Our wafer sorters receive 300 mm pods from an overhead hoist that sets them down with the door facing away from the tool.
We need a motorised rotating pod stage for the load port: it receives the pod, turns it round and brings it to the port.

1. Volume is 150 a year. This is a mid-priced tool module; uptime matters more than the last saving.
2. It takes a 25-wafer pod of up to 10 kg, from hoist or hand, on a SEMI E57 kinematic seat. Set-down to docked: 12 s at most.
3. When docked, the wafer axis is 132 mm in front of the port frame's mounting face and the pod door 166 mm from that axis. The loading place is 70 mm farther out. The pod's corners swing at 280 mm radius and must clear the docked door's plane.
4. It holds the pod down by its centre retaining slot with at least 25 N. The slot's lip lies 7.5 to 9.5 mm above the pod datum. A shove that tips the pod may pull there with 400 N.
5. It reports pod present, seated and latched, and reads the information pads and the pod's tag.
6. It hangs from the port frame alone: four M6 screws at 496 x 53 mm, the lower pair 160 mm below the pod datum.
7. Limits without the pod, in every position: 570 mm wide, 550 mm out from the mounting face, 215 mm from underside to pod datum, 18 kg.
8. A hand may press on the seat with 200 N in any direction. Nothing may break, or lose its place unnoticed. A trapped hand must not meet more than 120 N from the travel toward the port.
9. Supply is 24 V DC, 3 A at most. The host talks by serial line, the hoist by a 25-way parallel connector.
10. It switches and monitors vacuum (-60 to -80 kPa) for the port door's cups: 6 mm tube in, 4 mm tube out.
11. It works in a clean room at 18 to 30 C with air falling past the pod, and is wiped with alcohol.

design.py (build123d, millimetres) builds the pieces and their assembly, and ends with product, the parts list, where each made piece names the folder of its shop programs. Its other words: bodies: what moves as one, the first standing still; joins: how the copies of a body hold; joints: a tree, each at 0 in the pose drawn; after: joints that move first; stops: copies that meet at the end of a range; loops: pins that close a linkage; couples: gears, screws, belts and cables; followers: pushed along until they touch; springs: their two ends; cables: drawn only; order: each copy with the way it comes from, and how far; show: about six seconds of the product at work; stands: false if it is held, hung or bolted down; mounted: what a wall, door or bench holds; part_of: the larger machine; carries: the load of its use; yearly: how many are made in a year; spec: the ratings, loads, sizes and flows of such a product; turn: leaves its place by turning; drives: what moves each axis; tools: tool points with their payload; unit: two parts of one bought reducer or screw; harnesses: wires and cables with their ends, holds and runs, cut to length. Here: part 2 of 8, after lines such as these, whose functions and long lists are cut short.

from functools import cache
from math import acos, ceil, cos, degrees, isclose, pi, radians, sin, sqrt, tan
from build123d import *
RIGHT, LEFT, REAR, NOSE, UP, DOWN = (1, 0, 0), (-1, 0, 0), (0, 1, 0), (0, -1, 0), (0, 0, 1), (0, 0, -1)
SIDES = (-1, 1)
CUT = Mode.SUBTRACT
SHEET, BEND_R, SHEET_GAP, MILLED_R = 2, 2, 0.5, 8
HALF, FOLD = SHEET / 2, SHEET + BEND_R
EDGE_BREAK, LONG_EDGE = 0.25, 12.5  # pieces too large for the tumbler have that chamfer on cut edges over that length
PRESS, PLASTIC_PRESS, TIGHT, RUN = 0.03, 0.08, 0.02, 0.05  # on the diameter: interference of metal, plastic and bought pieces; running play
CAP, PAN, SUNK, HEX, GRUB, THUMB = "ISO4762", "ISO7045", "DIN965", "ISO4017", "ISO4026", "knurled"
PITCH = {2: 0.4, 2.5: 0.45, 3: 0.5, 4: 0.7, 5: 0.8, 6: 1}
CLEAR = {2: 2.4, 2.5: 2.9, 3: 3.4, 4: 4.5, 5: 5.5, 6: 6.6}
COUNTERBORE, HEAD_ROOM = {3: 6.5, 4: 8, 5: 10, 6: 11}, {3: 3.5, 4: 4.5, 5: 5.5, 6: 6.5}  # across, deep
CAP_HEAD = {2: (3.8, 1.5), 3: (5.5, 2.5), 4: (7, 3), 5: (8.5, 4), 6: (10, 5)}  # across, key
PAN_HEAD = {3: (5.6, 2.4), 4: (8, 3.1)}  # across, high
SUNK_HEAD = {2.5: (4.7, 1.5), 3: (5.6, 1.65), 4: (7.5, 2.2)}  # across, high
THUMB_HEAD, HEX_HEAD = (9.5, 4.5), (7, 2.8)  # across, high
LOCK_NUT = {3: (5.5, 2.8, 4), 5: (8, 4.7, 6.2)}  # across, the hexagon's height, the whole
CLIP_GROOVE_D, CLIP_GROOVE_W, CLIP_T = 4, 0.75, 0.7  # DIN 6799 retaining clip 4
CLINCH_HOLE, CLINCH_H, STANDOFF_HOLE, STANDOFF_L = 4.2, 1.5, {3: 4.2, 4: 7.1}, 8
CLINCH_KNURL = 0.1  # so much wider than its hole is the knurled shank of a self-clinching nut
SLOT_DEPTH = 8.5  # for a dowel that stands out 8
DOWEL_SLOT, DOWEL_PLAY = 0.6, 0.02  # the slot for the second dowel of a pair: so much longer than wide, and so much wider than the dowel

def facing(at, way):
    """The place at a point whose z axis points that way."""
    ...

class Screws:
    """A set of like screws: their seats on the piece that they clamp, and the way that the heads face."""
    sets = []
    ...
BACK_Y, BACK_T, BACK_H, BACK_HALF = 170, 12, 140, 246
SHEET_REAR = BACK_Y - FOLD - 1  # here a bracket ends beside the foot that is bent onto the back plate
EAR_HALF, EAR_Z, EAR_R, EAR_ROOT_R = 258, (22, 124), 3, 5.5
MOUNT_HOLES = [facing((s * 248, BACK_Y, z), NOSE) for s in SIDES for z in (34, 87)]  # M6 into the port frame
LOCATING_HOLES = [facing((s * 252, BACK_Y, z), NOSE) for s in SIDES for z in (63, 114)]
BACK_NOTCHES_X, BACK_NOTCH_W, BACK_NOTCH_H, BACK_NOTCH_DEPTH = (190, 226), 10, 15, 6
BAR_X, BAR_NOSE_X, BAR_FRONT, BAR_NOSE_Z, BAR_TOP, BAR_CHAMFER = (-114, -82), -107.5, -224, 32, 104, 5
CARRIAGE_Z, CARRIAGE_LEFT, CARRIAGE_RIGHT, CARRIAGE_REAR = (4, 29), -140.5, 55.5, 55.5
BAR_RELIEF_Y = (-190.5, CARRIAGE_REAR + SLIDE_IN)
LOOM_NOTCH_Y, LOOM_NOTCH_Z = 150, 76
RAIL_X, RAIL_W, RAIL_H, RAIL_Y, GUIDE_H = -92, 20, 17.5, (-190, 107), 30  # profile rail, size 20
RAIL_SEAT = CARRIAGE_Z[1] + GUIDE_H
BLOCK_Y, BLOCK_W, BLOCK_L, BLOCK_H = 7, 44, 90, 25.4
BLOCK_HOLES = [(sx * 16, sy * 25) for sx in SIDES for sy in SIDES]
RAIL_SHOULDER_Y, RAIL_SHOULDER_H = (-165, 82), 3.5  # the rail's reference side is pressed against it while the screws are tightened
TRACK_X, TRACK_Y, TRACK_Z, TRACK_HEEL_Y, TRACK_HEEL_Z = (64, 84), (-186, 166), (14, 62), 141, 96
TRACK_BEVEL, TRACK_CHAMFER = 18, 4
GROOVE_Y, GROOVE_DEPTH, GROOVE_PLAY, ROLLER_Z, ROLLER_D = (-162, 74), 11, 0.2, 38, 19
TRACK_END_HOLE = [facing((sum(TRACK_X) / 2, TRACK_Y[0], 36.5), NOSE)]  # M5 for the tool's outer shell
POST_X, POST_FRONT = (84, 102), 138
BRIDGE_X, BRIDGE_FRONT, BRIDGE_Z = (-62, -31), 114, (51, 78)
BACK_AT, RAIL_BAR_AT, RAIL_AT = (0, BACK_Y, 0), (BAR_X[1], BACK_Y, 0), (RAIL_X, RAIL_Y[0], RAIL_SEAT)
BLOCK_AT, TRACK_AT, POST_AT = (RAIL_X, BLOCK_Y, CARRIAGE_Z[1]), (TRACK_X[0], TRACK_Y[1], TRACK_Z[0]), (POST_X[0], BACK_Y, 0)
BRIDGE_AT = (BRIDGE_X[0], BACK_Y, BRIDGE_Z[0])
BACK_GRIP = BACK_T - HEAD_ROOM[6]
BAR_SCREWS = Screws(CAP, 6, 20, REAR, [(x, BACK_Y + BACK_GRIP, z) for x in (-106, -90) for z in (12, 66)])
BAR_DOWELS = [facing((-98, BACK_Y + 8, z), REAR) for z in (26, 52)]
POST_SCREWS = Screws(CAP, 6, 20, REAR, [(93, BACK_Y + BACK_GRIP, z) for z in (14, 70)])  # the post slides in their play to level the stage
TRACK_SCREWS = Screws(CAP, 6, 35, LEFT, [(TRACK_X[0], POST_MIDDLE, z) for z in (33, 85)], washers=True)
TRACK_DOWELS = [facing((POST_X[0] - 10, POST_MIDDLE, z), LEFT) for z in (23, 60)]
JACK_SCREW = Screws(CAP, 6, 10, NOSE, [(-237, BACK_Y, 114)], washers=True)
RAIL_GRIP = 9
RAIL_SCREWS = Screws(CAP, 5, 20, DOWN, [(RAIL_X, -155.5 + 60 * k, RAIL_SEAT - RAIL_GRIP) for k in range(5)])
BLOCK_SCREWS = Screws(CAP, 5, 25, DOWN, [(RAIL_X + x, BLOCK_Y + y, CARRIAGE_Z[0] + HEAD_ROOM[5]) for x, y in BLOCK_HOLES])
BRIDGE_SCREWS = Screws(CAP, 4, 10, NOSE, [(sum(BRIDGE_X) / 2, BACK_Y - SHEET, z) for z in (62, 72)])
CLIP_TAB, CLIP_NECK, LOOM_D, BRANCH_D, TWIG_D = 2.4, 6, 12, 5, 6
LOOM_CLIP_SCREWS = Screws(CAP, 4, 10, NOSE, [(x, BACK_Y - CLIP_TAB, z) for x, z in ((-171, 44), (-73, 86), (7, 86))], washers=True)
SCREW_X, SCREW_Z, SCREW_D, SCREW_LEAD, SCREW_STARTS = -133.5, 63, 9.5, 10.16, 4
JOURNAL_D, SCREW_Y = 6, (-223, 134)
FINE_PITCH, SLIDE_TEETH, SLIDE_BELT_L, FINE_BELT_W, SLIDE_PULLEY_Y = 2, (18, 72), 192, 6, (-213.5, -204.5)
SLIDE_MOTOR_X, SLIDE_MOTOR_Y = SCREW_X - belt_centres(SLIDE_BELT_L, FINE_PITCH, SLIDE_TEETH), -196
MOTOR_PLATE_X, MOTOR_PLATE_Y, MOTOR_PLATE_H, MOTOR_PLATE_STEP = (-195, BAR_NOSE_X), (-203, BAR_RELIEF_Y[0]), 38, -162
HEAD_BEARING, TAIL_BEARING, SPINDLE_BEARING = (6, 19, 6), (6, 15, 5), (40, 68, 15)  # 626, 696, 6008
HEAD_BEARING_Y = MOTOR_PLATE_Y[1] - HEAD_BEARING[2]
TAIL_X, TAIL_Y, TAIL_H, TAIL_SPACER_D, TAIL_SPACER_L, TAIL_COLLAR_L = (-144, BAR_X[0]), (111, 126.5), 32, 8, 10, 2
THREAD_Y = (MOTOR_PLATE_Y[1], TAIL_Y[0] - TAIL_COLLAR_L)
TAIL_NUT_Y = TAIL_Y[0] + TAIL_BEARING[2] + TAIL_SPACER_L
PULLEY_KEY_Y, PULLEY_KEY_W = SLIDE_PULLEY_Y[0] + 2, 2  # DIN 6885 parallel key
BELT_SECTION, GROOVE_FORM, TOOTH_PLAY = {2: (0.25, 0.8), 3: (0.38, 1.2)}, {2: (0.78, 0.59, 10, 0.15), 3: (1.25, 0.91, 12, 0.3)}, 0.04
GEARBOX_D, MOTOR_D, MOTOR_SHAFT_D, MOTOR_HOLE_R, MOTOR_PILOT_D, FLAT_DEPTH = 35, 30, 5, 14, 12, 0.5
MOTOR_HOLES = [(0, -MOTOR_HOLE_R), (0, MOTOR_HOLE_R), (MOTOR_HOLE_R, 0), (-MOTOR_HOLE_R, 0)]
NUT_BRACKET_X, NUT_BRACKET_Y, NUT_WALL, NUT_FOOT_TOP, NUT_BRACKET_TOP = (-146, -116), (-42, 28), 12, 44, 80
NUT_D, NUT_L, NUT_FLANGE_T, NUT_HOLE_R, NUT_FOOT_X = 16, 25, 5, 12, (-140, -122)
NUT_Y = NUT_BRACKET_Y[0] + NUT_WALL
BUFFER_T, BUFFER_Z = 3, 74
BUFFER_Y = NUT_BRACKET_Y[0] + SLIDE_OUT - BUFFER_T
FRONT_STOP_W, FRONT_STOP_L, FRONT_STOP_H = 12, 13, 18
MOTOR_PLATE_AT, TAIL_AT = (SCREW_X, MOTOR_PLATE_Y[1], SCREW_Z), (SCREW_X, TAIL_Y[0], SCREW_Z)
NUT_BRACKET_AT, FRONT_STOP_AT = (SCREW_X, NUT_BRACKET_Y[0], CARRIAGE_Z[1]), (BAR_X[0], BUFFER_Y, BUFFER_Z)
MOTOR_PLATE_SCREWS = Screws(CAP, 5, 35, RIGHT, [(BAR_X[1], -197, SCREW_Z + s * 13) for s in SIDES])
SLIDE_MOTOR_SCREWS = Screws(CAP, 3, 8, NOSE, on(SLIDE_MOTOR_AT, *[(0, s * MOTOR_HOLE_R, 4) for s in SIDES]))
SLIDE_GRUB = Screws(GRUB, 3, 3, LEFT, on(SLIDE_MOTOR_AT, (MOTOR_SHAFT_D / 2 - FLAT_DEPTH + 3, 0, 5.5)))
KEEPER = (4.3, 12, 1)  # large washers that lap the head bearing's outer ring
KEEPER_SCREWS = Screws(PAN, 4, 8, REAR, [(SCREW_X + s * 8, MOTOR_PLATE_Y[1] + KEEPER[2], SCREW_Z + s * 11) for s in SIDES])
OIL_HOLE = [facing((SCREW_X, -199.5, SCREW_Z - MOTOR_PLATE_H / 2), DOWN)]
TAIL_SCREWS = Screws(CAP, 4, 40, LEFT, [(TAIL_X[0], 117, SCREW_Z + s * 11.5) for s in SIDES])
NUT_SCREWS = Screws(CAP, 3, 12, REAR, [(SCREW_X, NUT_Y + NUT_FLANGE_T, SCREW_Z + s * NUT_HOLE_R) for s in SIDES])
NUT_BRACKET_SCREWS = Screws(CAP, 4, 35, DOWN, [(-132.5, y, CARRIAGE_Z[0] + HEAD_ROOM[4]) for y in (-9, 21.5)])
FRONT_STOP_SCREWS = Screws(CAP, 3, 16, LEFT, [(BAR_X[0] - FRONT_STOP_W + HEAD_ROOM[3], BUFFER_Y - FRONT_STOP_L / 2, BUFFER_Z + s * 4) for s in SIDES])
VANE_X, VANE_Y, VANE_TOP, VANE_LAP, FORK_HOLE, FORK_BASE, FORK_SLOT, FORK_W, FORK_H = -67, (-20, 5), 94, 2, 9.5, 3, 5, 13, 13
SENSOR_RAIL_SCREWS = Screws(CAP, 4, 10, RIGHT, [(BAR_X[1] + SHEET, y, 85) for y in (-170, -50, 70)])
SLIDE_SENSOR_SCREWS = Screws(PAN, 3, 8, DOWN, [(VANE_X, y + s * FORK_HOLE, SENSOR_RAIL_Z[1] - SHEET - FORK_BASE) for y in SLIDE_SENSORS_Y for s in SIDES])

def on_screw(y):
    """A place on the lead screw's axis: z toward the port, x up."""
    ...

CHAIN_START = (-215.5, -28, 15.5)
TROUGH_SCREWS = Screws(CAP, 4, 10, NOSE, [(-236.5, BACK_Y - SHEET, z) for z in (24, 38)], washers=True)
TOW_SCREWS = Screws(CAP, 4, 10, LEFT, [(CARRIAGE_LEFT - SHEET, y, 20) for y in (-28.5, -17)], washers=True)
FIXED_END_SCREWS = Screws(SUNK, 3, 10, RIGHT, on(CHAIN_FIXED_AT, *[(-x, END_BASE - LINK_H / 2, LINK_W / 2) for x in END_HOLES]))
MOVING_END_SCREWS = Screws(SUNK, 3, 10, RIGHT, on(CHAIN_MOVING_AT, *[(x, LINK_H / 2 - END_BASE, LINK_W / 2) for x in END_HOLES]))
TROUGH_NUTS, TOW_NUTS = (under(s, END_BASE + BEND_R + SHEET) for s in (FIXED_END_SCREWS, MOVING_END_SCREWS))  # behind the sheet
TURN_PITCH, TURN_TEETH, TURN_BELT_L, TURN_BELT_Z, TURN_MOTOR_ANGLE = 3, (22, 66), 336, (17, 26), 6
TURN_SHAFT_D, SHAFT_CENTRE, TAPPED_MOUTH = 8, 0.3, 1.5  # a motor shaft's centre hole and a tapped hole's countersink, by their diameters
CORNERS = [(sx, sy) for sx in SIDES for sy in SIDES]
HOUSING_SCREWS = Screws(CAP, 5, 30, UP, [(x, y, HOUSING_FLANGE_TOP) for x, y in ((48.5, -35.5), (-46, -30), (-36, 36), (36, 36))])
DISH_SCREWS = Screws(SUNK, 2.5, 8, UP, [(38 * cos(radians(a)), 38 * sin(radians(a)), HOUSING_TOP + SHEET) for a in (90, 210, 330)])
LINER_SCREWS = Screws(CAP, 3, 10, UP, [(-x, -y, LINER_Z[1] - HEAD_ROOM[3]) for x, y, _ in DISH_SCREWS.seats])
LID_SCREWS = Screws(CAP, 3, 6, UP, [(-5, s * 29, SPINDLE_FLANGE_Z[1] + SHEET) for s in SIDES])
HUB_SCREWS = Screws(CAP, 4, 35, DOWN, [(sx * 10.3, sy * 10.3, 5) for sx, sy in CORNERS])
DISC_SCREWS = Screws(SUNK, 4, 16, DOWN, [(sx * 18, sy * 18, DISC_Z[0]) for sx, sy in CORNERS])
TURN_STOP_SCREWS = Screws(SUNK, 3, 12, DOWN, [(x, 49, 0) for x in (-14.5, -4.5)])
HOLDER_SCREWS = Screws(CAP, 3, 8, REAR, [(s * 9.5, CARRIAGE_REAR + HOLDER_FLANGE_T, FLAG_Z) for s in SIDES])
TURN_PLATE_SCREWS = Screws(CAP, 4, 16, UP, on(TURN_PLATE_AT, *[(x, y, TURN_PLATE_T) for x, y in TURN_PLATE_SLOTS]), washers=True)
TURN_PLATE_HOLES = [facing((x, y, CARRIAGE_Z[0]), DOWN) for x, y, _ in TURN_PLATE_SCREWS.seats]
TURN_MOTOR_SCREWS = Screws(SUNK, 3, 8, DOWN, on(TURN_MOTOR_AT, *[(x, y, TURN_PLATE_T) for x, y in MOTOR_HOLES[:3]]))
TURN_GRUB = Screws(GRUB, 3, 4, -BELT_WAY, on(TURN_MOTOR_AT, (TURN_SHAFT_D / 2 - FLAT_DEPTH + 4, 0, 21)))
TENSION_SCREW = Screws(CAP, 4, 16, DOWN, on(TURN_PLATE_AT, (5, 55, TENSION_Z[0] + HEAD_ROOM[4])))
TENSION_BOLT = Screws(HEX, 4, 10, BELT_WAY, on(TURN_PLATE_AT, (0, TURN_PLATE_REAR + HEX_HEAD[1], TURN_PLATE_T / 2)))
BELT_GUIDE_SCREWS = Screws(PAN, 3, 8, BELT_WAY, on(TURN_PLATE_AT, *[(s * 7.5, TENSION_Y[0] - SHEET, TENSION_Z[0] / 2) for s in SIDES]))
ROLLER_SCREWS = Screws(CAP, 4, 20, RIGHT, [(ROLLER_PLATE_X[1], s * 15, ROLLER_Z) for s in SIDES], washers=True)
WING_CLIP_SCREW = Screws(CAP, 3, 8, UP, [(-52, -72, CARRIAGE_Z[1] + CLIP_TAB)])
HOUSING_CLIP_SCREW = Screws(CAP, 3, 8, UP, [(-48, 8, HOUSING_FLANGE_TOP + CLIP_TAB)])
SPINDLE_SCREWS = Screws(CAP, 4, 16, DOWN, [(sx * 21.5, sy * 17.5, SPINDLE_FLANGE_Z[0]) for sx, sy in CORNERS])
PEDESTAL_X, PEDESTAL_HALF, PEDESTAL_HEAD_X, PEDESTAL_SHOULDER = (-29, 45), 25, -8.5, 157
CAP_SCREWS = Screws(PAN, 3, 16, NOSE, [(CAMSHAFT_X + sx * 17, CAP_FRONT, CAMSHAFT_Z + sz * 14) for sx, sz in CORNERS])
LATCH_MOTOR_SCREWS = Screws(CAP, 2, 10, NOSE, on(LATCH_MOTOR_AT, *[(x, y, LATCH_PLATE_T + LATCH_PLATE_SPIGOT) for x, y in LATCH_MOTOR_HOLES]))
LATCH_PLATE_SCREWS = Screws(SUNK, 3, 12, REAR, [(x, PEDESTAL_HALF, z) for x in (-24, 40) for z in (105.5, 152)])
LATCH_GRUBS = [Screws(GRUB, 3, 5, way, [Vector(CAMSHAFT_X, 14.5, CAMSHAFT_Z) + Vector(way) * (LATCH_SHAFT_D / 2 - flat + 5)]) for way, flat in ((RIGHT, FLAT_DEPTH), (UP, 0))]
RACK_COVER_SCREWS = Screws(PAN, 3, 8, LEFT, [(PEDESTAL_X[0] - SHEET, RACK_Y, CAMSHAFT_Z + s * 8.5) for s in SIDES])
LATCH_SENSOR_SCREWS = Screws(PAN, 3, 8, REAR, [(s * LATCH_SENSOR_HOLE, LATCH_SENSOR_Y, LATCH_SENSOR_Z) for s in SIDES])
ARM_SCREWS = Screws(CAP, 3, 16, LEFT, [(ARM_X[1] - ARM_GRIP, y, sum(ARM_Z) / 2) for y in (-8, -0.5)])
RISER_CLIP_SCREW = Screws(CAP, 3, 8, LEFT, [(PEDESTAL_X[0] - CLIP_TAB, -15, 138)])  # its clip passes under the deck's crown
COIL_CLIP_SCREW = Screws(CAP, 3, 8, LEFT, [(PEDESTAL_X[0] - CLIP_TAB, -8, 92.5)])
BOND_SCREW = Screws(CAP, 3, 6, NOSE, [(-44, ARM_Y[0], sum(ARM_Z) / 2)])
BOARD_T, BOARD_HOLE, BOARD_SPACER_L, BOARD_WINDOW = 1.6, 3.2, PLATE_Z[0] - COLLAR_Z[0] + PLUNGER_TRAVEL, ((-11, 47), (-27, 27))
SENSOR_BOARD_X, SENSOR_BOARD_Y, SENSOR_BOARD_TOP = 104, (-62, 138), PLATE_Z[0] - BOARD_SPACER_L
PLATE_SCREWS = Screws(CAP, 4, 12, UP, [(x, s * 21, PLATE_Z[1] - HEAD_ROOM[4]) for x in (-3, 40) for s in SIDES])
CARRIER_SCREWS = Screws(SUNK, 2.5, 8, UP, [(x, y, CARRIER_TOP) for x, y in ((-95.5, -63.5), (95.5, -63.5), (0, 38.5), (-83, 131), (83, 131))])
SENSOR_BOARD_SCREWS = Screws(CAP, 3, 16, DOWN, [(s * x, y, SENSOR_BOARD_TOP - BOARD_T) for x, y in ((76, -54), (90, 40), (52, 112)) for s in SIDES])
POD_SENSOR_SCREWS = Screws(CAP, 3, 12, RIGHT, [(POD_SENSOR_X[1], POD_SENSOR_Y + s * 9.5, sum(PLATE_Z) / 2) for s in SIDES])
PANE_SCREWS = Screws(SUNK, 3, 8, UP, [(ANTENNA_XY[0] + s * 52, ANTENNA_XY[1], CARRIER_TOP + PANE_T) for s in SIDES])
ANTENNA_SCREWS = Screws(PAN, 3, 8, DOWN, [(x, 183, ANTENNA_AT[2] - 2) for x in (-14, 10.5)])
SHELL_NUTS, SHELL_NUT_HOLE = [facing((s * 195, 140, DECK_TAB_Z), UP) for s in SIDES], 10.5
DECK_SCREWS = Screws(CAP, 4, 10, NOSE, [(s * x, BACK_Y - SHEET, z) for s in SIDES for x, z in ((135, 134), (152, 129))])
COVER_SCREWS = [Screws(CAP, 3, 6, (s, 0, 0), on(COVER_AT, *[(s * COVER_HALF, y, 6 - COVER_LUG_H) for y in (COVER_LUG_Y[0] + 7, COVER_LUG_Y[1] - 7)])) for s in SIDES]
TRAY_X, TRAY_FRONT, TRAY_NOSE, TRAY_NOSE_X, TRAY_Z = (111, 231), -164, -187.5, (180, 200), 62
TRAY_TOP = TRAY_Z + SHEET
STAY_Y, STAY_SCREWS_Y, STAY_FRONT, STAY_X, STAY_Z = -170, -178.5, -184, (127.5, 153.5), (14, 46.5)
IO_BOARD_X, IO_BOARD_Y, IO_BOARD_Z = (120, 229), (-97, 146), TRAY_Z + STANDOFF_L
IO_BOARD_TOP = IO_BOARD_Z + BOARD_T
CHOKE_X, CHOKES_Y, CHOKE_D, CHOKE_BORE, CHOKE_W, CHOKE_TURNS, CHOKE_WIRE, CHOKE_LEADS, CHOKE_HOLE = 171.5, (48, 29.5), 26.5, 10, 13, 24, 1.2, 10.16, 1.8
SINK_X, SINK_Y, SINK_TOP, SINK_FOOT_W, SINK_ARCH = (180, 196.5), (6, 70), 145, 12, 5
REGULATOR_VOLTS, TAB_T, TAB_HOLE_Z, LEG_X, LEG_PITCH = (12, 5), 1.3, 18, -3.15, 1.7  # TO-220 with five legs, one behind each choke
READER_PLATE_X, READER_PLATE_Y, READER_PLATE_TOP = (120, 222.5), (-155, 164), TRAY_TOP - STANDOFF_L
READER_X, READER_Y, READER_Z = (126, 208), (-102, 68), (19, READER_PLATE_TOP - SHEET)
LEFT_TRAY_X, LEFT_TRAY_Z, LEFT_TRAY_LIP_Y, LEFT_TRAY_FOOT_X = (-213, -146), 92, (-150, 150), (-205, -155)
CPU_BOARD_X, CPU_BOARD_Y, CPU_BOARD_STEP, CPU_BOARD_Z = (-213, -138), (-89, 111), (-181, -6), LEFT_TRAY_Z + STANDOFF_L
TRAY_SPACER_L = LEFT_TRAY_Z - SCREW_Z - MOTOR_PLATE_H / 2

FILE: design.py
IO_BOARD_AT, CPU_BOARD_AT = (IO_BOARD_X[0], IO_BOARD_Y[0], IO_BOARD_Z), (CPU_BOARD_X[0], CPU_BOARD_Y[0], CPU_BOARD_Z)
SINK_AT, READER_AT = (SINK_X[1], SINK_Y[0], IO_BOARD_TOP), (sum(READER_X) / 2, sum(READER_Y) / 2, READER_Z[1])
SINK_NUT = [facing((186, 38, SINK_TOP - SHEET), DOWN)]
TRAY_SCREWS = Screws(CAP, 4, 10, NOSE, [(x, BACK_Y - SHEET, 76) for x in (135, 205)])
STAY_BAR_SCREW = Screws(CAP, 4, 10, RIGHT, [(TRACK_X[1] + SHEET, STAY_SCREWS_Y, 30.5)], washers=True)
STAY_TRAY_SCREW = Screws(CAP, 3, 6, UP, [(sum(STAY_X) / 2, STAY_SCREWS_Y, TRAY_TOP)])
IO_BOARD_SCREWS, IO_BOARD_THUMBS = (Screws(kind, 3, 6, UP, [(x, y, IO_BOARD_TOP) for x in (127, 220.5) for y in rows]) for kind, rows in ((CAP, (-6, 122)), (THUMB, (-87,))))
SINK_SCREWS = Screws(CAP, 3, 8, UP, [(186, y, SINK_AT[2] + SHEET) for y in (12, 64)])
IO_BOARD_HOLES = [(x, y) for screws in (IO_BOARD_SCREWS, IO_BOARD_THUMBS, SINK_SCREWS) for x, y, _ in screws.seats]
REGULATOR_SCREWS = Screws(PAN, 3, 8, RIGHT, [(SINK_X[1], y, IO_BOARD_TOP + TAB_HOLE_Z) for y in CHOKES_Y])
KEYHOLE_SCREWS = Screws(PAN, 4, 8, DOWN, [(x, y, READER_Z[1]) for x in (127.5, 215) for y in (-142, 138)])
READER_SCREWS = Screws(PAN, 3, 8, UP, [(READER_AT[0] + sx * 32, READER_AT[1] + sy * 76, READER_PLATE_TOP) for sx, sy in CORNERS])
LOCK_SCREW = Screws(PAN, 3, 8, DOWN, [(144.5, 150, READER_Z[1])])
LEFT_TRAY_SCREWS = Screws(CAP, 4, 10, NOSE, [(x, BACK_Y - SHEET, 80) for x in (-197, -163)])
TRAY_SPACER_SCREW = Screws(PAN, 4, 20, UP, [(-155, -197, LEFT_TRAY_Z + SHEET)])
CPU_BOARD_SCREWS = Screws(CAP, 3, 6, UP, [(x, y, CPU_BOARD_Z + BOARD_T) for x, y in ((-166, -83), (-180, 1), (-201, 104), (-157, 104))])
CELL_XY, CELL_T, STRAP_W, STRAP_T, STRAP_POST_X, STRAP_POST_L = (-188, 28), 4.4, 6.5, 1, -164, 10  # the upright coin cell, and the strap that steadies it
STRAP_AT = (STRAP_POST_X, CELL_XY[1], CPU_BOARD_Z + BOARD_T + STRAP_POST_L)
STRAP_SCREW = Screws(PAN, 3, 16, UP, [(*STRAP_AT[:2], STRAP_AT[2] + STRAP_T)])

# ---------------------------------------------------------------- vacuum
TUBE_D, TUBE_Z, FILTER_X, FILTER_Y, FILTER_D, FILTER_BOWL_Y = 4, 84.5, 166, (-194, -142), 17, (-182, -154)
VALVE_X, VALVE_Y, VALVE_W, VALVE_Z = 194.5, (-158, -133), 18, (72, 103, 135)  # foot's top, coil's seat, top
PORT_BOSS, COLLET_L, COIL_SCREWS = (13, 1), 4, [Pos(VALVE_X + s * 5, sum(VALVE_Y) / 2 - s * 8, VALVE_Z[2] - 1) for s in SIDES]
BOWL_BORE, BOWL_SPIGOT_L, SEAL_CORD, SEAL_GROOVE, ELEMENT_D = 14, 3, 1.5, (2, 1.2), (6, 10)
FITTING_L, BRANCH_Y, BRANCH_ARM, VACUUM_SENSOR_XY, BARB_H = 20, -112, 15, (176, -67), 13
VALVE_AT, FILTER_AT, BRANCH_AT = (VALVE_X, VALVE_Y[0], TRAY_TOP), (FILTER_X, FILTER_Y[0], TUBE_Z), (FILTER_X, BRANCH_Y, TUBE_Z)
VALVE_PORTS = [Plane((VALVE_X, y, TUBE_Z), UP, way).location for y, way in ((VALVE_Y[0] - PORT_BOSS[1], NOSE), (VALVE_Y[1], REAR))]
FILTER_ENDS = [facing((FILTER_X, y, TUBE_Z), way) for y, way in zip(FILTER_BOWL_Y, (NOSE, REAR))]
COIL_LEADS = (VALVE_X + 1, VALVE_Y[0] - 7, 125)
VACUUM_SENSOR_AT = (*VACUUM_SENSOR_XY, IO_BOARD_TOP)
VALVE_SCREWS = Screws(PAN, 3, 6, DOWN, [(184, -161, TRAY_Z), (203, -140, TRAY_Z)])
FILTER_SCREWS = Screws(PAN, 3, 10, DOWN, [(FILTER_X, y, TRAY_Z) for y in (-172, -162)])
BRANCH_SCREW = Screws(CAP, 3, 35, UP, [(FILTER_X + 10, BRANCH_Y - 9, TUBE_Z + 8)])

# ---------------------------------------------------------------- wiring
MOUNT_W, MOUNT_H = 12.5, 4
TIE_MOUNTS = [("Roller bar-1", Plane((TRACK_X[1], y, 54), REAR, RIGHT).location) for y in (-5, 112)] + [
    ("Sensor rail-1", Plane((BAR_X[1] + SHEET, 81, 90), REAR, RIGHT).location),
    ("Pedestal-1", Plane((PEDESTAL_X[0], 14, 143), UP, LEFT).location),
    ("Sensor board-1", Plane((-62, 66, SENSOR_BOARD_TOP - BOARD_T), REAR, DOWN).location),
    ("Sensor rail-1", Plane((BAR_X[1] + SHEET, -30, 90), REAR, RIGHT).location),
    ("Chain trough-1", Plane((CHAIN_START[0], 110, CHAIN_START[2]), REAR, UP).location),
    *[("Right tray-1", Plane((TRAY_X[0], y, 70), REAR, LEFT).location) for y in (92, 45)],
    ("Carriage-1", Plane((-36, CARRIAGE_REAR, 20), RIGHT, REAR).location)]
SOCKETS = {  # the boards' connectors that take a harness
    "Interface board": {"valve": "J1", "reader": "J2", "power out": "J3", "link out": "J4"},
    "Controller board": {"power in": "J1", "link in": "J2", "slide": "J3", "slide sensors": "J4", "turn": "J5", "turret out": "J6", "load fork": "J7"},
    "Sensor board": {"turret in": "J1", "latch": "J2", "key fork": "J3", "pod": "J4", "eye": "J5"},
}


# ================================================================ sketch planes and features
def plan(z):
    """Sketch in x and y; it extrudes upward."""
    return Plane.XY.offset(z)


def front(y):
    """Sketch in x and z; it extrudes toward the nose."""
    return Plane.XZ.offset(-y)


def side(x):
    """Sketch in y and z; it extrudes to the right."""
    return Plane.YZ.offset(x)


def span(pair):
    return pair[1] - pair[0]


def contour(*corners, mode=Mode.ADD):
    """A closed outline through corners (u, v) or (u, v, radius)."""
    points, edges, ends = [Vector(c[0], c[1]) for c in corners], [], []
    for k, (corner, point) in enumerate(zip(corners, points)):
        if len(corner) == 2:
            ends.append((point, point))
            continue
        back, ahead = ((points[n % len(points)] - point).normalized() for n in (k - 1, k + 1))
        half, r = acos(back.dot(ahead)) / 2, corner[2]
        ends.append((point + back * (r / tan(half)), point + ahead * (r / tan(half))))
        edges.append(Edge.make_three_point_arc(ends[-1][0], point + (back + ahead).normalized() * (r / sin(half) - r), ends[-1][1]))
    edges += [Edge.make_line(a[1], b[0]) for a, b in zip(ends, ends[1:] + ends[:1]) if (a[1] - b[0]).length > 1e-6]
    face = Face(Wire(edges))
    add(face if face.normal_at().Z > 0 else -face, mode=mode)


def patch(u, v, r=0, mode=Mode.ADD):
    """A rectangle between two pairs of limits."""
    contour(*[(a, b, r) if r else (a, b) for a, b in ((u[0], v[0]), (u[1], v[0]), (u[1], v[1]), (u[0], v[1]))], mode=mode)


def mirrored(*corners):
    """The corners of one half of an outline, and those of the other half."""
    return [*corners, *[(-c[0], *c[1:]) for c in reversed(corners)]]


def folded(*path):
    """The section of a bent sheet whose middle follows the path round square corners."""
    points = [Vector(*p) for p in path]
    ways = [(b - a).normalized() for a, b in zip(points, points[1:])]
    lefts = [Vector(-w.Y, w.X) * HALF for w in ways]
    faces = []
    for s in SIDES:
        face = [tuple(points[0] + lefts[0] * s)[:2]]
        for k in range(1, len(ways)):
            inside = ways[k - 1].cross(ways[k]).Z * s > 0
            face.append((*tuple(points[k] + (lefts[k - 1] + lefts[k]) * s)[:2], BEND_R if inside else FOLD))
        faces.append([*face, tuple(points[-1] + lefts[-1] * s)[:2]])
    contour(*faces[0], *reversed(faces[1]))


def block(x, y, z, mode=Mode.ADD):
    """A box between three pairs of limits."""
    with Locations((sum(x) / 2, sum(y) / 2, sum(z) / 2)):
        Box(abs(span(x)), abs(span(y)), abs(span(z)), mode=mode)


def turned(*corners, at=Location(), mode=Mode.ADD):
    """A body of revolution about the z axis of a place, from corners (diameter, z) or (diameter, z, radius)."""
    with BuildSketch(Plane.XZ, mode=Mode.PRIVATE) as section:
        contour(*[(c[0] / 2, *c[1:]) for c in corners])
    add(at * Solid.revolve(section.sketch.face(), 360, Axis.Z), mode=mode)


def relief(d, shoulder, width):
    """The corners of the groove in which a fitting diameter ends at its shoulder."""
    return [(d, shoulder + width), (d - 0.6, shoulder + width), (d - 0.6, shoulder)]


def clip_groove(d, z):
    """The corners of a retaining clip's groove, from z upward."""
    return [(d, z), (CLIP_GROOVE_D, z), (CLIP_GROOVE_D, z + CLIP_GROOVE_W), (d, z + CLIP_GROOVE_W)]


def drill(places, d, depth, start=0):
    """Holes down the z axis of each place, from start under it."""
    with Locations(*[place * Pos(0, 0, -start - depth / 2) for place in places]):
        Cylinder(d / 2, depth, mode=CUT)


def dowel_slot(pair, d, depth, start=0):
    """The second dowel's slot points at the first dowel: it holds the angle, and lets their distance stray."""
    first, second = (Plane(place).offset(-start) for place in pair)
    with BuildSketch(Plane(second.origin, first.origin - second.origin, second.z_dir), mode=Mode.PRIVATE) as slot:
        SlotCenterToCenter(DOWEL_SLOT, d + DOWEL_PLAY)
    extrude(slot.sketch, -depth, mode=CUT)


def countersink(places, mouth):
    for place in places:
        turned((0, 0), (mouth, 0), (0, -mouth / 2), at=place, mode=CUT)


def clearance(screws, grip, sunk=0):
    """The holes that a set of screws passes, with counterbores or countersinks."""
    drill(screws.places, CLEAR[screws.d], grip)
    if sunk:
        drill(screws.places, COUNTERBORE[screws.d], sunk, -sunk)
    if screws.kind == SUNK:
        countersink(screws.places, screws.d + 2 * SUNK_HEAD[screws.d][1])


def tapped(screws, grip, through=0):
    """The threads that a set of screws goes into: through a wall, or blind with the tap drill run on."""
    pitch = PITCH[screws.d]
    depth = through or round(screws.length - screws.lift - grip + 2 * pitch + 0.5)
    drill(screws.places, screws.d, depth, grip)
    if not through:
        drill(screws.places, screws.d - pitch, depth + 3 * pitch, grip)


def break_edges(builder):
    """A sheet's outline and openings, as the brush leaves them. Holes for screws and inserts stay square."""
    cut = builder.faces().filter_by(lambda face: face.area < HALF * face.outer_wire().length and any(isclose(edge.length, SHEET) for edge in face.edges()))
    chamfer(cut.edges().filter_by(lambda edge: edge.length > LONG_EDGE * (3 if edge.is_closed else 1)), EDGE_BREAK)


def own(builder, at):
    """The piece about its own origin, which lies at that place of the machine."""
    with BuildPart() as p:
        add((at if isinstance(at, Location) else Pos(*at)).inverse() * builder.part.solid())
    return p.part


def two_circles(small_r, large_r, centres, mode=Mode.ADD):
    """The outline round a large circle at the origin and a small one toward -v."""
    lean = (large_r - small_r) / centres
    large, small = ([Vector(s * r * sqrt(1 - lean ** 2), v - r * lean) for s in SIDES] for r, v in ((large_r, 0), (small_r, -centres)))
    add(Face(Wire([Edge.make_three_point_arc(large[1], (0, large_r), large[0]), Edge.make_line(large[0], small[0]),
                   Edge.make_three_point_arc(small[0], (0, -centres - small_r), small[1]), Edge.make_line(small[1], large[1])])), mode=mode)


def polar(r, angle):
    return Vector(r, 0).rotate(Axis.Z, angle)


def pulley_r(pitch, teeth):
    return pitch * teeth / (2 * pi) - BELT_SECTION[pitch][0]


def groove_corners(pitch, play=0):
    """A pulley's groove, or with play a belt's tooth: lip, floor and lip, as (height, side, radius)."""
    depth, floor_r, flank, lip_r = GROOVE_FORM[pitch]
    apex = depth - floor_r + (floor_r - play) / sin(radians(flank))
    half = (apex + play) * tan(radians(flank))
    return [(play, -half, lip_r + play), (-apex, 0, floor_r - play), (play, half, lip_r + play)]


def pulley_corners(pitch, teeth):
    """The outline of a toothed pulley."""
    return [(*tuple(Vector(pulley_r(pitch, teeth) + height, aside).rotate(Axis.Z, 360 * k / teeth))[:2], r) for k in range(teeth) for height, aside, r in groove_corners(pitch)]


# ================================================================ standard parts
@cache
def make_screw(kind, d, length):
    tip = [(d, -length + 0.12 * d), (0.76 * d, -length), (0, -length)]
    with BuildPart() as p:
        if kind == CAP:
            head, key = CAP_HEAD[d]
            turned((0, d), (head - 0.18 * d, d), (head, 0.9 * d), (head, 0), (d, 0), *tip)
            with BuildSketch(plan(d)):
                RegularPolygon(key / 2, 6, major_radius=False)
            extrude(amount=-0.55 * d, mode=CUT)
        elif kind == PAN:
            head, high = PAN_HEAD[d]
            turned((0, high), (0.7 * head, high, 0.6 * high), (head, 0.5 * high, 0.3 * high), (head, 0), (d, 0), *tip)
            with BuildSketch(plan(high)):
                Rectangle(d, d / 4)
                Rectangle(d / 4, d)
            extrude(amount=-0.6 * high, mode=CUT)
        elif kind == SUNK:
            head, high = SUNK_HEAD[d]
            turned((0, 0), (head, 0), (head, (head - d) / 2 - high), (d, -high), *tip)
            with BuildSketch():
                Rectangle(d, d / 4)
                Rectangle(d / 4, d)
            extrude(amount=-0.6 * high, mode=CUT)
        elif kind == THUMB:
            head, high = THUMB_HEAD
            turned((0, high), (head, high, 0.8), (head, 0.8), (2 * d, 0.8), (2 * d, 0), (d, 0), *tip)
            with BuildSketch(plan(high)):
                with PolarLocations(head / 2, 24):
                    Rectangle(0.5, 0.5, rotation=45)
                RegularPolygon(CAP_HEAD[d][1] / 2, 6, major_radius=False)
            extrude(amount=0.8 - high, mode=CUT)
        elif kind == HEX:
            turned((0, 0), (d, 0), *tip)
            with BuildSketch():
                RegularPolygon(HEX_HEAD[0] / 2, 6, major_radius=False)
            extrude(amount=HEX_HEAD[1])
        else:
            turned((0, 0), (d, 0), *tip)
            with BuildSketch():
                RegularPolygon(d / 4, 6, major_radius=False)
            extrude(amount=-0.45 * d, mode=CUT)
    return p.part


@cache
def make_ring(bore, outside, length):
    """A washer, spacer, standoff, tube, bearing ring or coil spring."""
    with BuildPart() as p:
        turned((bore, 0), (outside, 0), (outside, length), (bore, length))
    return p.part


def race_d(bearing):
    return bearing[0] + 0.32 * (bearing[1] - bearing[0])


def make_inner_ring(bearing):
    return make_ring(bearing[0], race_d(bearing), bearing[2])


def make_outer_ring(bearing):
    return make_ring(race_d(bearing) + 0.1, bearing[1], bearing[2])


@cache
def make_dowel(d, length):
    with BuildPart() as p:
        turned((0, 0), (0.8 * d, 0), (d, 0.1 * d), (d, length - 0.1 * d), (0.8 * d, length), (0, length))
    return p.part


@cache
def make_clinch_nut():
    with BuildPart() as p:
        turned((3, -0.9), (CLINCH_HOLE + CLINCH_KNURL, -0.9), (CLINCH_HOLE + CLINCH_KNURL, 0), (6.3, 0), (6.3, CLINCH_H), (3, CLINCH_H))
    return p.part


@cache
def make_shell_nut():
    with BuildPart() as p:
        turned((6, 0), (SHELL_NUT_HOLE + CLINCH_KNURL, 0), (SHELL_NUT_HOLE + CLINCH_KNURL, -SHEET), (13, -SHEET), (13, -13.5), (6, -13.5))
    return p.part


@cache
def make_lock_nut(d):
    flats, hexagon, high = LOCK_NUT[d]
    with BuildPart() as p:
        add(make_nut(d, flats, hexagon))
        turned((d, hexagon), (flats - 0.5, hexagon), (flats - 0.5, high, 0.6), (d, high))
    return p.part


@cache
def make_nut(d, flats, length):
    with BuildPart() as p:
        with BuildSketch():
            RegularPolygon(flats / 2, 6, major_radius=False)
            Circle(d / 2, mode=CUT)
        extrude(amount=length)
    return p.part


@cache
def make_e_clip():
    with BuildPart() as p:
        with BuildSketch():
            Circle(4.5)
            Circle(CLIP_GROOVE_D / 2, mode=CUT)
            patch((0, 5), (-1.65, 1.65), mode=CUT)
        extrude(amount=CLIP_T)
    return p.part


@cache
def make_p_clip(bundle, screw):
    """The screw's hole is on the z axis; the bundle runs along x, beside it toward +y."""
    reach, wall = bundle / 2 + CLIP_NECK, CLIP_TAB / 2
    with BuildPart() as p:
        with BuildSketch(side(-4.5)):
            patch((-5, reach), (0, CLIP_TAB))
            with Locations((reach, bundle / 2 + wall)):
                Circle(bundle / 2 + wall)
                Circle(bundle / 2, mode=CUT)
        extrude(amount=9)
        drill([Pos(0, 0, CLIP_TAB)], CLEAR[screw], CLIP_TAB)
    return p.part


@cache
def make_tie_mount():
    """The bundle lies along x."""
    with BuildPart() as p:
        with BuildSketch():
            RectangleRounded(MOUNT_W, MOUNT_W, 1)
        extrude(amount=1)
        block((-3.5, 3.5), (-1.5, 1.5), (1, MOUNT_H))
        block((-2, 2), (-1.5, 1.5), (1, MOUNT_H - 1.2), CUT)
    return p.part


@cache
def make_light_fork(ears_angle, hole, width):
    """A slotted light sensor with its screws so far from the middle; the vane passes along y."""
    with BuildPart() as p:
        with BuildSketch():
            SlotOverall(2 * hole + 6.5, 6.5, rotation=ears_angle)
            Rectangle(width, 7)
            with PolarLocations(hole, 2, ears_angle):
                Circle(1.6, mode=CUT)
        extrude(amount=FORK_BASE)
        for s in SIDES:
            block((s * FORK_SLOT / 2, s * width / 2), (-3.5, 3.5), (FORK_BASE, FORK_H))
    return p.part

# ================================================================ frame
def make_back_plate():
    with BuildPart() as p:
        with BuildSketch(front(BACK_Y + BACK_T)):
            contour(*mirrored((BACK_HALF, 0), (BACK_HALF, EAR_Z[0], EAR_ROOT_R), *[(EAR_HALF, z, EAR_R) for z in EAR_Z], (BACK_HALF, EAR_Z[1], EAR_ROOT_R), (BACK_HALF, BACK_H)))
        extrude(amount=BACK_T)
        with BuildSketch(front(BACK_Y + BACK_T)):
            with Locations(*[(x, 0) for x in BACK_NOTCHES_X]):
                SlotOverall(2 * BACK_NOTCH_H, BACK_NOTCH_W, rotation=90)
        extrude(amount=BACK_NOTCH_DEPTH, mode=CUT)
        drill(MOUNT_HOLES, CLEAR[6], BACK_T)
        drill(MOUNT_HOLES, COUNTERBORE[6], HEAD_ROOM[6])
        drill(LOCATING_HOLES, 4, BACK_T)
        for screws in (BAR_SCREWS, POST_SCREWS):
            clearance(screws, BACK_GRIP, HEAD_ROOM[6])
        drill(BAR_DOWELS, 4, BACK_T, 8 - BACK_T)
        dowel_slot(BAR_DOWELS, 4, SLOT_DEPTH, 8 - SLOT_DEPTH)
        for screws in (BRIDGE_SCREWS, TROUGH_SCREWS, DECK_SCREWS, TRAY_SCREWS, LEFT_TRAY_SCREWS, LOOM_CLIP_SCREWS, JACK_SCREW):
            tapped(screws, BACK_Y - screws.seats[0][1], BACK_T)
        flats = p.faces().filter_by(Axis.Y).sort_by(Axis.Y)
        chamfer(flats[0].outer_wire().edges() + flats[-1].edges(), EDGE_BREAK)
        countersink(MOUNT_HOLES, COUNTERBORE[6] + 2 * EDGE_BREAK)
    return own(p, BACK_AT)


def make_rail_bar():
    with BuildPart() as p:
        with BuildSketch(side(BAR_X[0])):
            contour((BAR_FRONT, BAR_NOSE_Z), (BAR_RELIEF_Y[0], BAR_NOSE_Z), (BAR_RELIEF_Y[0], RAIL_SEAT), (BAR_RELIEF_Y[1], RAIL_SEAT), (BAR_RELIEF_Y[1], 0), (BACK_Y, 0),
                    (BACK_Y, LOOM_NOTCH_Z), (LOOM_NOTCH_Y, LOOM_NOTCH_Z, MILLED_R), (LOOM_NOTCH_Y, BAR_TOP), (BAR_FRONT, BAR_TOP))
        extrude(amount=span(BAR_X))
        chamfer(p.edges().filter_by(Axis.X).group_by(Axis.Z)[1], BAR_CHAMFER)
        block((BAR_X[0], BAR_NOSE_X), (BAR_FRONT, BAR_RELIEF_Y[0]), (0, BAR_TOP), CUT)  # seat of the motor plate
        block((BAR_X[0], RAIL_X - RAIL_W / 2), RAIL_SHOULDER_Y, (RAIL_SEAT - RAIL_SHOULDER_H, RAIL_SEAT))
        tapped(BAR_SCREWS, BACK_GRIP)
        drill(BAR_DOWELS, 4 - TIGHT, 10, 8)
        tapped(RAIL_SCREWS, RAIL_GRIP)
        clearance(MOTOR_PLATE_SCREWS, BAR_X[1] - BAR_NOSE_X)
        tapped(TAIL_SCREWS, span(TAIL_X))
        tapped(FRONT_STOP_SCREWS, BAR_X[0] - FRONT_STOP_SCREWS.seats[0][0])
        tapped(SENSOR_RAIL_SCREWS, SHEET)
    return own(p, RAIL_BAR_AT)


def rail_section(top, play=0, mode=Mode.ADD):
    """The waisted section of the profile rail, hanging from its seat."""
    half = RAIL_W / 2 + play
    contour(*mirrored((half, top), (half, top - 4), (half - 2.5, top - 6.5), (half - 2.5, top - 10), (half, top - 12.5),
                      (half, top - RAIL_H + 2), (half - 2, top - RAIL_H - play)), mode=mode)


def make_rail():
    with BuildPart() as p:
        with BuildSketch(Plane((RAIL_X, RAIL_Y[1], 0), RIGHT, NOSE)):
            rail_section(RAIL_SEAT)
        extrude(amount=span(RAIL_Y))
        clearance(RAIL_SCREWS, RAIL_GRIP, RAIL_H - RAIL_GRIP)
    return own(p, RAIL_AT)


def make_ball_block():
    with BuildPart() as p:
        block((-BLOCK_W / 2, BLOCK_W / 2), (-33, 33), (0, BLOCK_H))
        block((-BLOCK_W / 2 + 0.5, BLOCK_W / 2 - 0.5), (-BLOCK_L / 2, BLOCK_L / 2), (0.5, BLOCK_H))  # end caps with wipers
        with BuildSketch(front(BLOCK_L / 2)):
            rail_section(GUIDE_H, RUN)
        extrude(amount=BLOCK_L, mode=CUT)
        drill([facing((x, y, 0), DOWN) for x, y in BLOCK_HOLES], 5, 8)
        turned((0, 0), (8, 0), (8, 3), (4.5, 4), (4.5, 6), (6.5, 7.5), (4.5, 10), (0, 10), at=facing((0, -BLOCK_L / 2, 6), NOSE))  # grease nipple
    return p.part


def make_roller_bar():
    with BuildPart() as p:
        with BuildSketch(side(TRACK_X[0])):
            contour((TRACK_Y[0] + TRACK_CHAMFER, TRACK_Z[0]), (TRACK_Y[1], TRACK_Z[0]), (TRACK_Y[1], TRACK_HEEL_Z), (TRACK_HEEL_Y, TRACK_HEEL_Z), (TRACK_HEEL_Y, TRACK_Z[1], MILLED_R),
                    (TRACK_Y[0] + TRACK_BEVEL, TRACK_Z[1]), (TRACK_Y[0], TRACK_Z[1] - TRACK_BEVEL), (TRACK_Y[0], TRACK_Z[0] + TRACK_CHAMFER))
        extrude(amount=span(TRACK_X))
        with BuildSketch(side(TRACK_X[0])):  # the roller runs on the groove's floor
            with Locations((sum(GROOVE_Y) / 2, ROLLER_Z + GROOVE_PLAY / 2)):
                SlotOverall(span(GROOVE_Y), ROLLER_D + GROOVE_PLAY)
        extrude(amount=GROOVE_DEPTH, mode=CUT)
        clearance(TRACK_SCREWS, span(TRACK_X))
        drill(TRACK_DOWELS, 6, 11, -1)
        tapped(STAY_BAR_SCREW, SHEET)
        drill(TRACK_END_HOLE, 5, 10)
        drill(TRACK_END_HOLE, 5 - PITCH[5], 13)
    return own(p, TRACK_AT)


def make_bar_post():
    with BuildPart() as p:
        block(POST_X, (POST_FRONT, BACK_Y), (0, TRACK_HEEL_Z))
        tapped(POST_SCREWS, BACK_GRIP)
        tapped(TRACK_SCREWS, span(TRACK_X), span(POST_X))
        drill(TRACK_DOWELS, 6 - TIGHT, 10, 10)
    return own(p, POST_AT)


def make_loom_bridge():
    left, right, floor = BRIDGE_X[0] + HALF, BRIDGE_X[1] - HALF, BRIDGE_Z[0] + HALF
    with BuildPart() as p:
        with BuildSketch(front(SHEET_REAR)):  # the sides end short of the foot, which the punch must pass
            folded((left, BRIDGE_Z[1]), (left, floor), (right, floor), (right, BRIDGE_Z[1]))
        extrude(amount=SHEET_REAR - BRIDGE_FRONT)
        with BuildSketch(side(BRIDGE_X[0] + FOLD + 1)):
            folded((BRIDGE_FRONT, floor), (BACK_Y - HALF, floor), (BACK_Y - HALF, BRIDGE_Z[1]))
        extrude(amount=span(BRIDGE_X) - 2 * FOLD - 2)
        clearance(BRIDGE_SCREWS, SHEET)
    return own(p, BRIDGE_AT)


# ================================================================ slide drive
def make_slide_motor_plate():
    low, high = SCREW_Z - MOTOR_PLATE_H / 2, SCREW_Z + MOTOR_PLATE_H / 2
    left, right = MOTOR_PLATE_X
    screws = [(x, z) for x, _, z in SLIDE_MOTOR_SCREWS.seats]
    with BuildPart() as p:
        with BuildSketch(front(MOTOR_PLATE_Y[1])):
            contour((left + 3, low), (right, low), (right, high), (left + 3, high), (left, high - 3), (left, low + 3))
            with Locations((left, SCREW_Z)):  # the motor slides in this slot to tension the belt
                SlotCenterToCenter(2 * (SLIDE_MOTOR_X + 1.5 - left), MOTOR_PILOT_D + 0.5, mode=CUT)
            with Locations(*screws):
                SlotCenterToCenter(2, CLEAR[3], mode=CUT)
        extrude(amount=span(MOTOR_PLATE_Y))
        block((left, MOTOR_PLATE_STEP), (SLIDE_MOTOR_Y, MOTOR_PLATE_Y[1]), (low, high), CUT)
        with BuildSketch(front(SLIDE_MOTOR_SCREWS.seats[0][1])):
            with Locations(*[(SLIDE_MOTOR_X, SCREW_Z + s * (MOTOR_HOLE_R + 3)) for s in SIDES]):
                RectangleRounded(9, 13, 3.2)
        extrude(amount=span(MOTOR_PLATE_Y), mode=CUT)
        drill([on_screw(MOTOR_PLATE_Y[1])], HEAD_BEARING[1], HEAD_BEARING[2])
        drill([on_screw(MOTOR_PLATE_Y[1])], 15, span(MOTOR_PLATE_Y))
        drill(OIL_HOLE, 2.5, MOTOR_PLATE_H / 2)
        tapped(KEEPER_SCREWS, KEEPER[2], span(MOTOR_PLATE_Y))
        tapped(MOTOR_PLATE_SCREWS, BAR_X[1] - BAR_NOSE_X)
        tapped(TRAY_SPACER_SCREW, SHEET + TRAY_SPACER_L)
    return own(p, MOTOR_PLATE_AT)


def make_tail_block():
    with BuildPart() as p:
        block(TAIL_X, TAIL_Y, (SCREW_Z - TAIL_H / 2, SCREW_Z + TAIL_H / 2))
        drill([facing(TAIL_AT, NOSE)], TAIL_BEARING[1], TAIL_BEARING[2] + 0.5)  # the bearing floats
        drill([facing(TAIL_AT, NOSE)], 11, span(TAIL_Y))
        clearance(TAIL_SCREWS, span(TAIL_X))
    return own(p, TAIL_AT)


def make_lead_screw():
    """A rolled four-start screw; both ends are turned below the thread's root, so that the nut runs off. Its z is the machine's y."""
    crest, root, step, (near, far) = SCREW_D / 2, SCREW_D / 2 - 1.2, 360 / SCREW_STARTS, THREAD_Y
    corners = [polar(r, step * (k + part)) for k in range(SCREW_STARTS) for r, part in ((crest, -0.15), (crest, 0.15), (root, 0.35), (root, 0.65))]
    section, count = Face(Wire.make_polygon(corners)), ceil((far - near) / SCREW_LEAD)
    rise = (far - near) / count
    twist = 360 * rise / SCREW_LEAD
    flanks = Solid.extrude_linear_with_rotation(section, (0, 0, 0), (0, 0, rise), twist).faces().filter_by(GeomType.PLANE, reverse=True)
    *turns, last = [Location((0, 0, k * rise), k * twist) for k in range(count + 1)]
    thread = Solid(Shell([section, *[place * flank for place in turns for flank in flanks], last * section])).fix()
    with BuildPart() as p:
        add(Pos(0, 0, near) * thread)
        turned((0, SCREW_Y[0]), (4, SCREW_Y[0]), (5, SCREW_Y[0] + 0.5), (5, SLIDE_PULLEY_Y[0] + 1), (JOURNAL_D, SLIDE_PULLEY_Y[0] + 1), (JOURNAL_D, near), (0, near))
        turned((0, far), (JOURNAL_D, far), (JOURNAL_D, TAIL_NUT_Y - 1), (5, TAIL_NUT_Y - 1), (5, SCREW_Y[1] - 0.5), (4, SCREW_Y[1]), (0, SCREW_Y[1]))
        add(Pos(0, 0, PULLEY_KEY_Y) * make_pulley_key(), mode=CUT)
    return p.part


def make_pulley_key():
    with BuildPart() as p:
        block((JOURNAL_D / 2 - 1.2, JOURNAL_D / 2 + 0.8), (-PULLEY_KEY_W / 2, PULLEY_KEY_W / 2), (0, 8))
    return p.part


def make_lead_nut():
    with BuildPart() as p:
        with BuildSketch():
            Circle(NUT_HOLE_R + 4)
            Rectangle(40, NUT_D + 2, mode=Mode.INTERSECT)
            with PolarLocations(NUT_HOLE_R, 2):
                Circle(CLEAR[3] / 2, mode=CUT)
        extrude(amount=NUT_FLANGE_T)
        turned((0, -10), (NUT_D - 0.1, -10), (NUT_D - 0.1, NUT_L - 10), (0, NUT_L - 10))
        Hole(SCREW_D / 2 + RUN)
    return p.part


def make_nut_bracket():
    with BuildPart() as p:
        with BuildSketch(side(NUT_BRACKET_X[0])):
            contour((NUT_BRACKET_Y[0], CARRIAGE_Z[1]), (NUT_BRACKET_Y[1], CARRIAGE_Z[1]), (NUT_BRACKET_Y[1], NUT_FOOT_TOP), (NUT_Y, NUT_FOOT_TOP),
                    (NUT_Y, NUT_BRACKET_TOP), (NUT_BRACKET_Y[0], NUT_BRACKET_TOP))
        extrude(amount=span(NUT_BRACKET_X))
        for beside in zip(NUT_BRACKET_X, NUT_FOOT_X):
            block(beside, NUT_BRACKET_Y, (CARRIAGE_Z[1], NUT_FOOT_TOP), CUT)
        drill([on_screw(NUT_Y)], NUT_D, NUT_WALL)
        tapped(NUT_SCREWS, NUT_FLANGE_T, NUT_WALL)
        tapped(NUT_BRACKET_SCREWS, span(CARRIAGE_Z) - HEAD_ROOM[4], NUT_FOOT_TOP - CARRIAGE_Z[1])
    return own(p, NUT_BRACKET_AT)


def make_front_stop():
    with BuildPart() as p:
        block((BAR_X[0] - FRONT_STOP_W, BAR_X[0]), (BUFFER_Y - FRONT_STOP_L, BUFFER_Y), (BUFFER_Z - FRONT_STOP_H / 2, BUFFER_Z + FRONT_STOP_H / 2))
        clearance(FRONT_STOP_SCREWS, FRONT_STOP_W, HEAD_ROOM[3])
    return own(p, FRONT_STOP_AT)


def make_buffer():
    with BuildPart() as p:
        turned((0, 0), (10, 0), (10, -BUFFER_T, 0.8), (0, -BUFFER_T))
    return p.part


def make_screw_pulley():
    width, length = span(SLIDE_PULLEY_Y), HEAD_BEARING_Y - SLIDE_PULLEY_Y[0]
    with BuildPart() as p:
        with BuildSketch():
            contour(*pulley_corners(FINE_PITCH, SLIDE_TEETH[1]))
        extrude(amount=width)
        turned((0, width), (13, width), (13, length - 2), (10, length - 0.5), (10, length), (0, length))  # bears on the inner ring
        with BuildSketch():
            Circle(JOURNAL_D / 2)
            patch((0, (JOURNAL_D + PULLEY_KEY_W) / 2), (-PULLEY_KEY_W / 2, PULLEY_KEY_W / 2))
        extrude(amount=length, mode=CUT)
    return p.part


def make_motor_pulley(pitch, teeth, bore, flange_d, rim, hub_d, hub, grub_z):
    """A flanged motor pulley with its set screw's thread; z counts from the motor's face."""
    with BuildPart() as p:
        with BuildSketch(plan(rim[0])):
            contour(*pulley_corners(pitch, teeth))
        extrude(amount=span(rim))
        for z in (rim[0], rim[1] - 1):
            turned((0, z), (flange_d, z), (flange_d, z + 1), (0, z + 1))
        turned((0, hub[0]), (hub_d, hub[0]), (hub_d, hub[1]), (0, hub[1]))
        turned((0, rim[1]), (0.55 * flange_d, rim[1]), (0.55 * flange_d, rim[1] + 0.6), (0, rim[1] + 0.6))
        Hole(bore / 2)
        drill([facing((hub_d / 2, 0, grub_z), RIGHT)], 3, hub_d / 2)
    return p.part


def make_slide_motor_pulley():
    rim = (SLIDE_MOTOR_Y - SLIDE_PULLEY_Y[1], SLIDE_MOTOR_Y - SLIDE_PULLEY_Y[0])
    return make_motor_pulley(FINE_PITCH, SLIDE_TEETH[0], MOTOR_SHAFT_D, 16.5, rim, 11, (2.5, rim[0]), 5.5)


def make_turn_motor_pulley():
    return make_motor_pulley(TURN_PITCH, TURN_TEETH[0], TURN_SHAFT_D, 25, (5, 18), 15, (18, 24), 21)


def make_belt(pitch, teeth, centres, width, phase=0):
    """The large pulley is on the z axis with a groove at that phase angle; the small one lies toward -y, with a groove that way."""
    back, (small, large) = BELT_SECTION[pitch][1], (pulley_r(pitch, n) for n in teeth)
    wrap = degrees(acos((large - small) / centres))  # half of that on the small pulley

    def grooves(count, centre, first, middle, half):
        """The wrapped grooves of a pulley, anticlockwise: their mouths and angles."""
        angles = sorted((first - middle + 360 * k / count + 180) % 360 - 180 for k in range(count))
        return [(Vector(0, centre) + polar(pulley_r(pitch, count), middle + a), middle + a) for a in angles if abs(a) < half + 180 / count]

    wraps = grooves(teeth[1], 0, phase, 90, 180 - wrap), grooves(teeth[0], -centres, -90, -90, wrap)
    spans = [(a[-1][0], b[0][0] - a[-1][0], -90 + s * wrap) for (a, b), s in zip((wraps, wraps[::-1]), SIDES)]
    free = [(start + way * k / count, angle) for start, way, angle in spans for count in [round(way.length / pitch)] for k in range(1, count)]
    with BuildSketch() as tooth:
        contour((back / 2, -0.45 * pitch), (TOOTH_PLAY, -0.45 * pitch), *groove_corners(pitch, TOOTH_PLAY), (TOOTH_PLAY, 0.45 * pitch), (back / 2, 0.45 * pitch))
    with BuildPart() as p:
        with BuildSketch():
            two_circles(small + back, large + back, centres)
            two_circles(small, large, centres, CUT)
            with Locations(*[Location(at, angle) for at, angle in (*wraps[0], *wraps[1], *free)]):
                add(tooth.sketch)
        extrude(amount=width)
    return p.part


def make_gearbox(length, shaft_d):
    """Its face lies at z = 0."""
    with BuildPart() as p:
        turned((0, 2), (MOTOR_PILOT_D, 2), (MOTOR_PILOT_D, 0), (GEARBOX_D, 0, 0.8), (GEARBOX_D, -length, 0.8), (0, -length))
        drill([Pos(0, 0, 2)], shaft_d + RUN, 14)
        drill([Pos(x, y, 0) for x, y in MOTOR_HOLES], 3, 6)
    return p.part
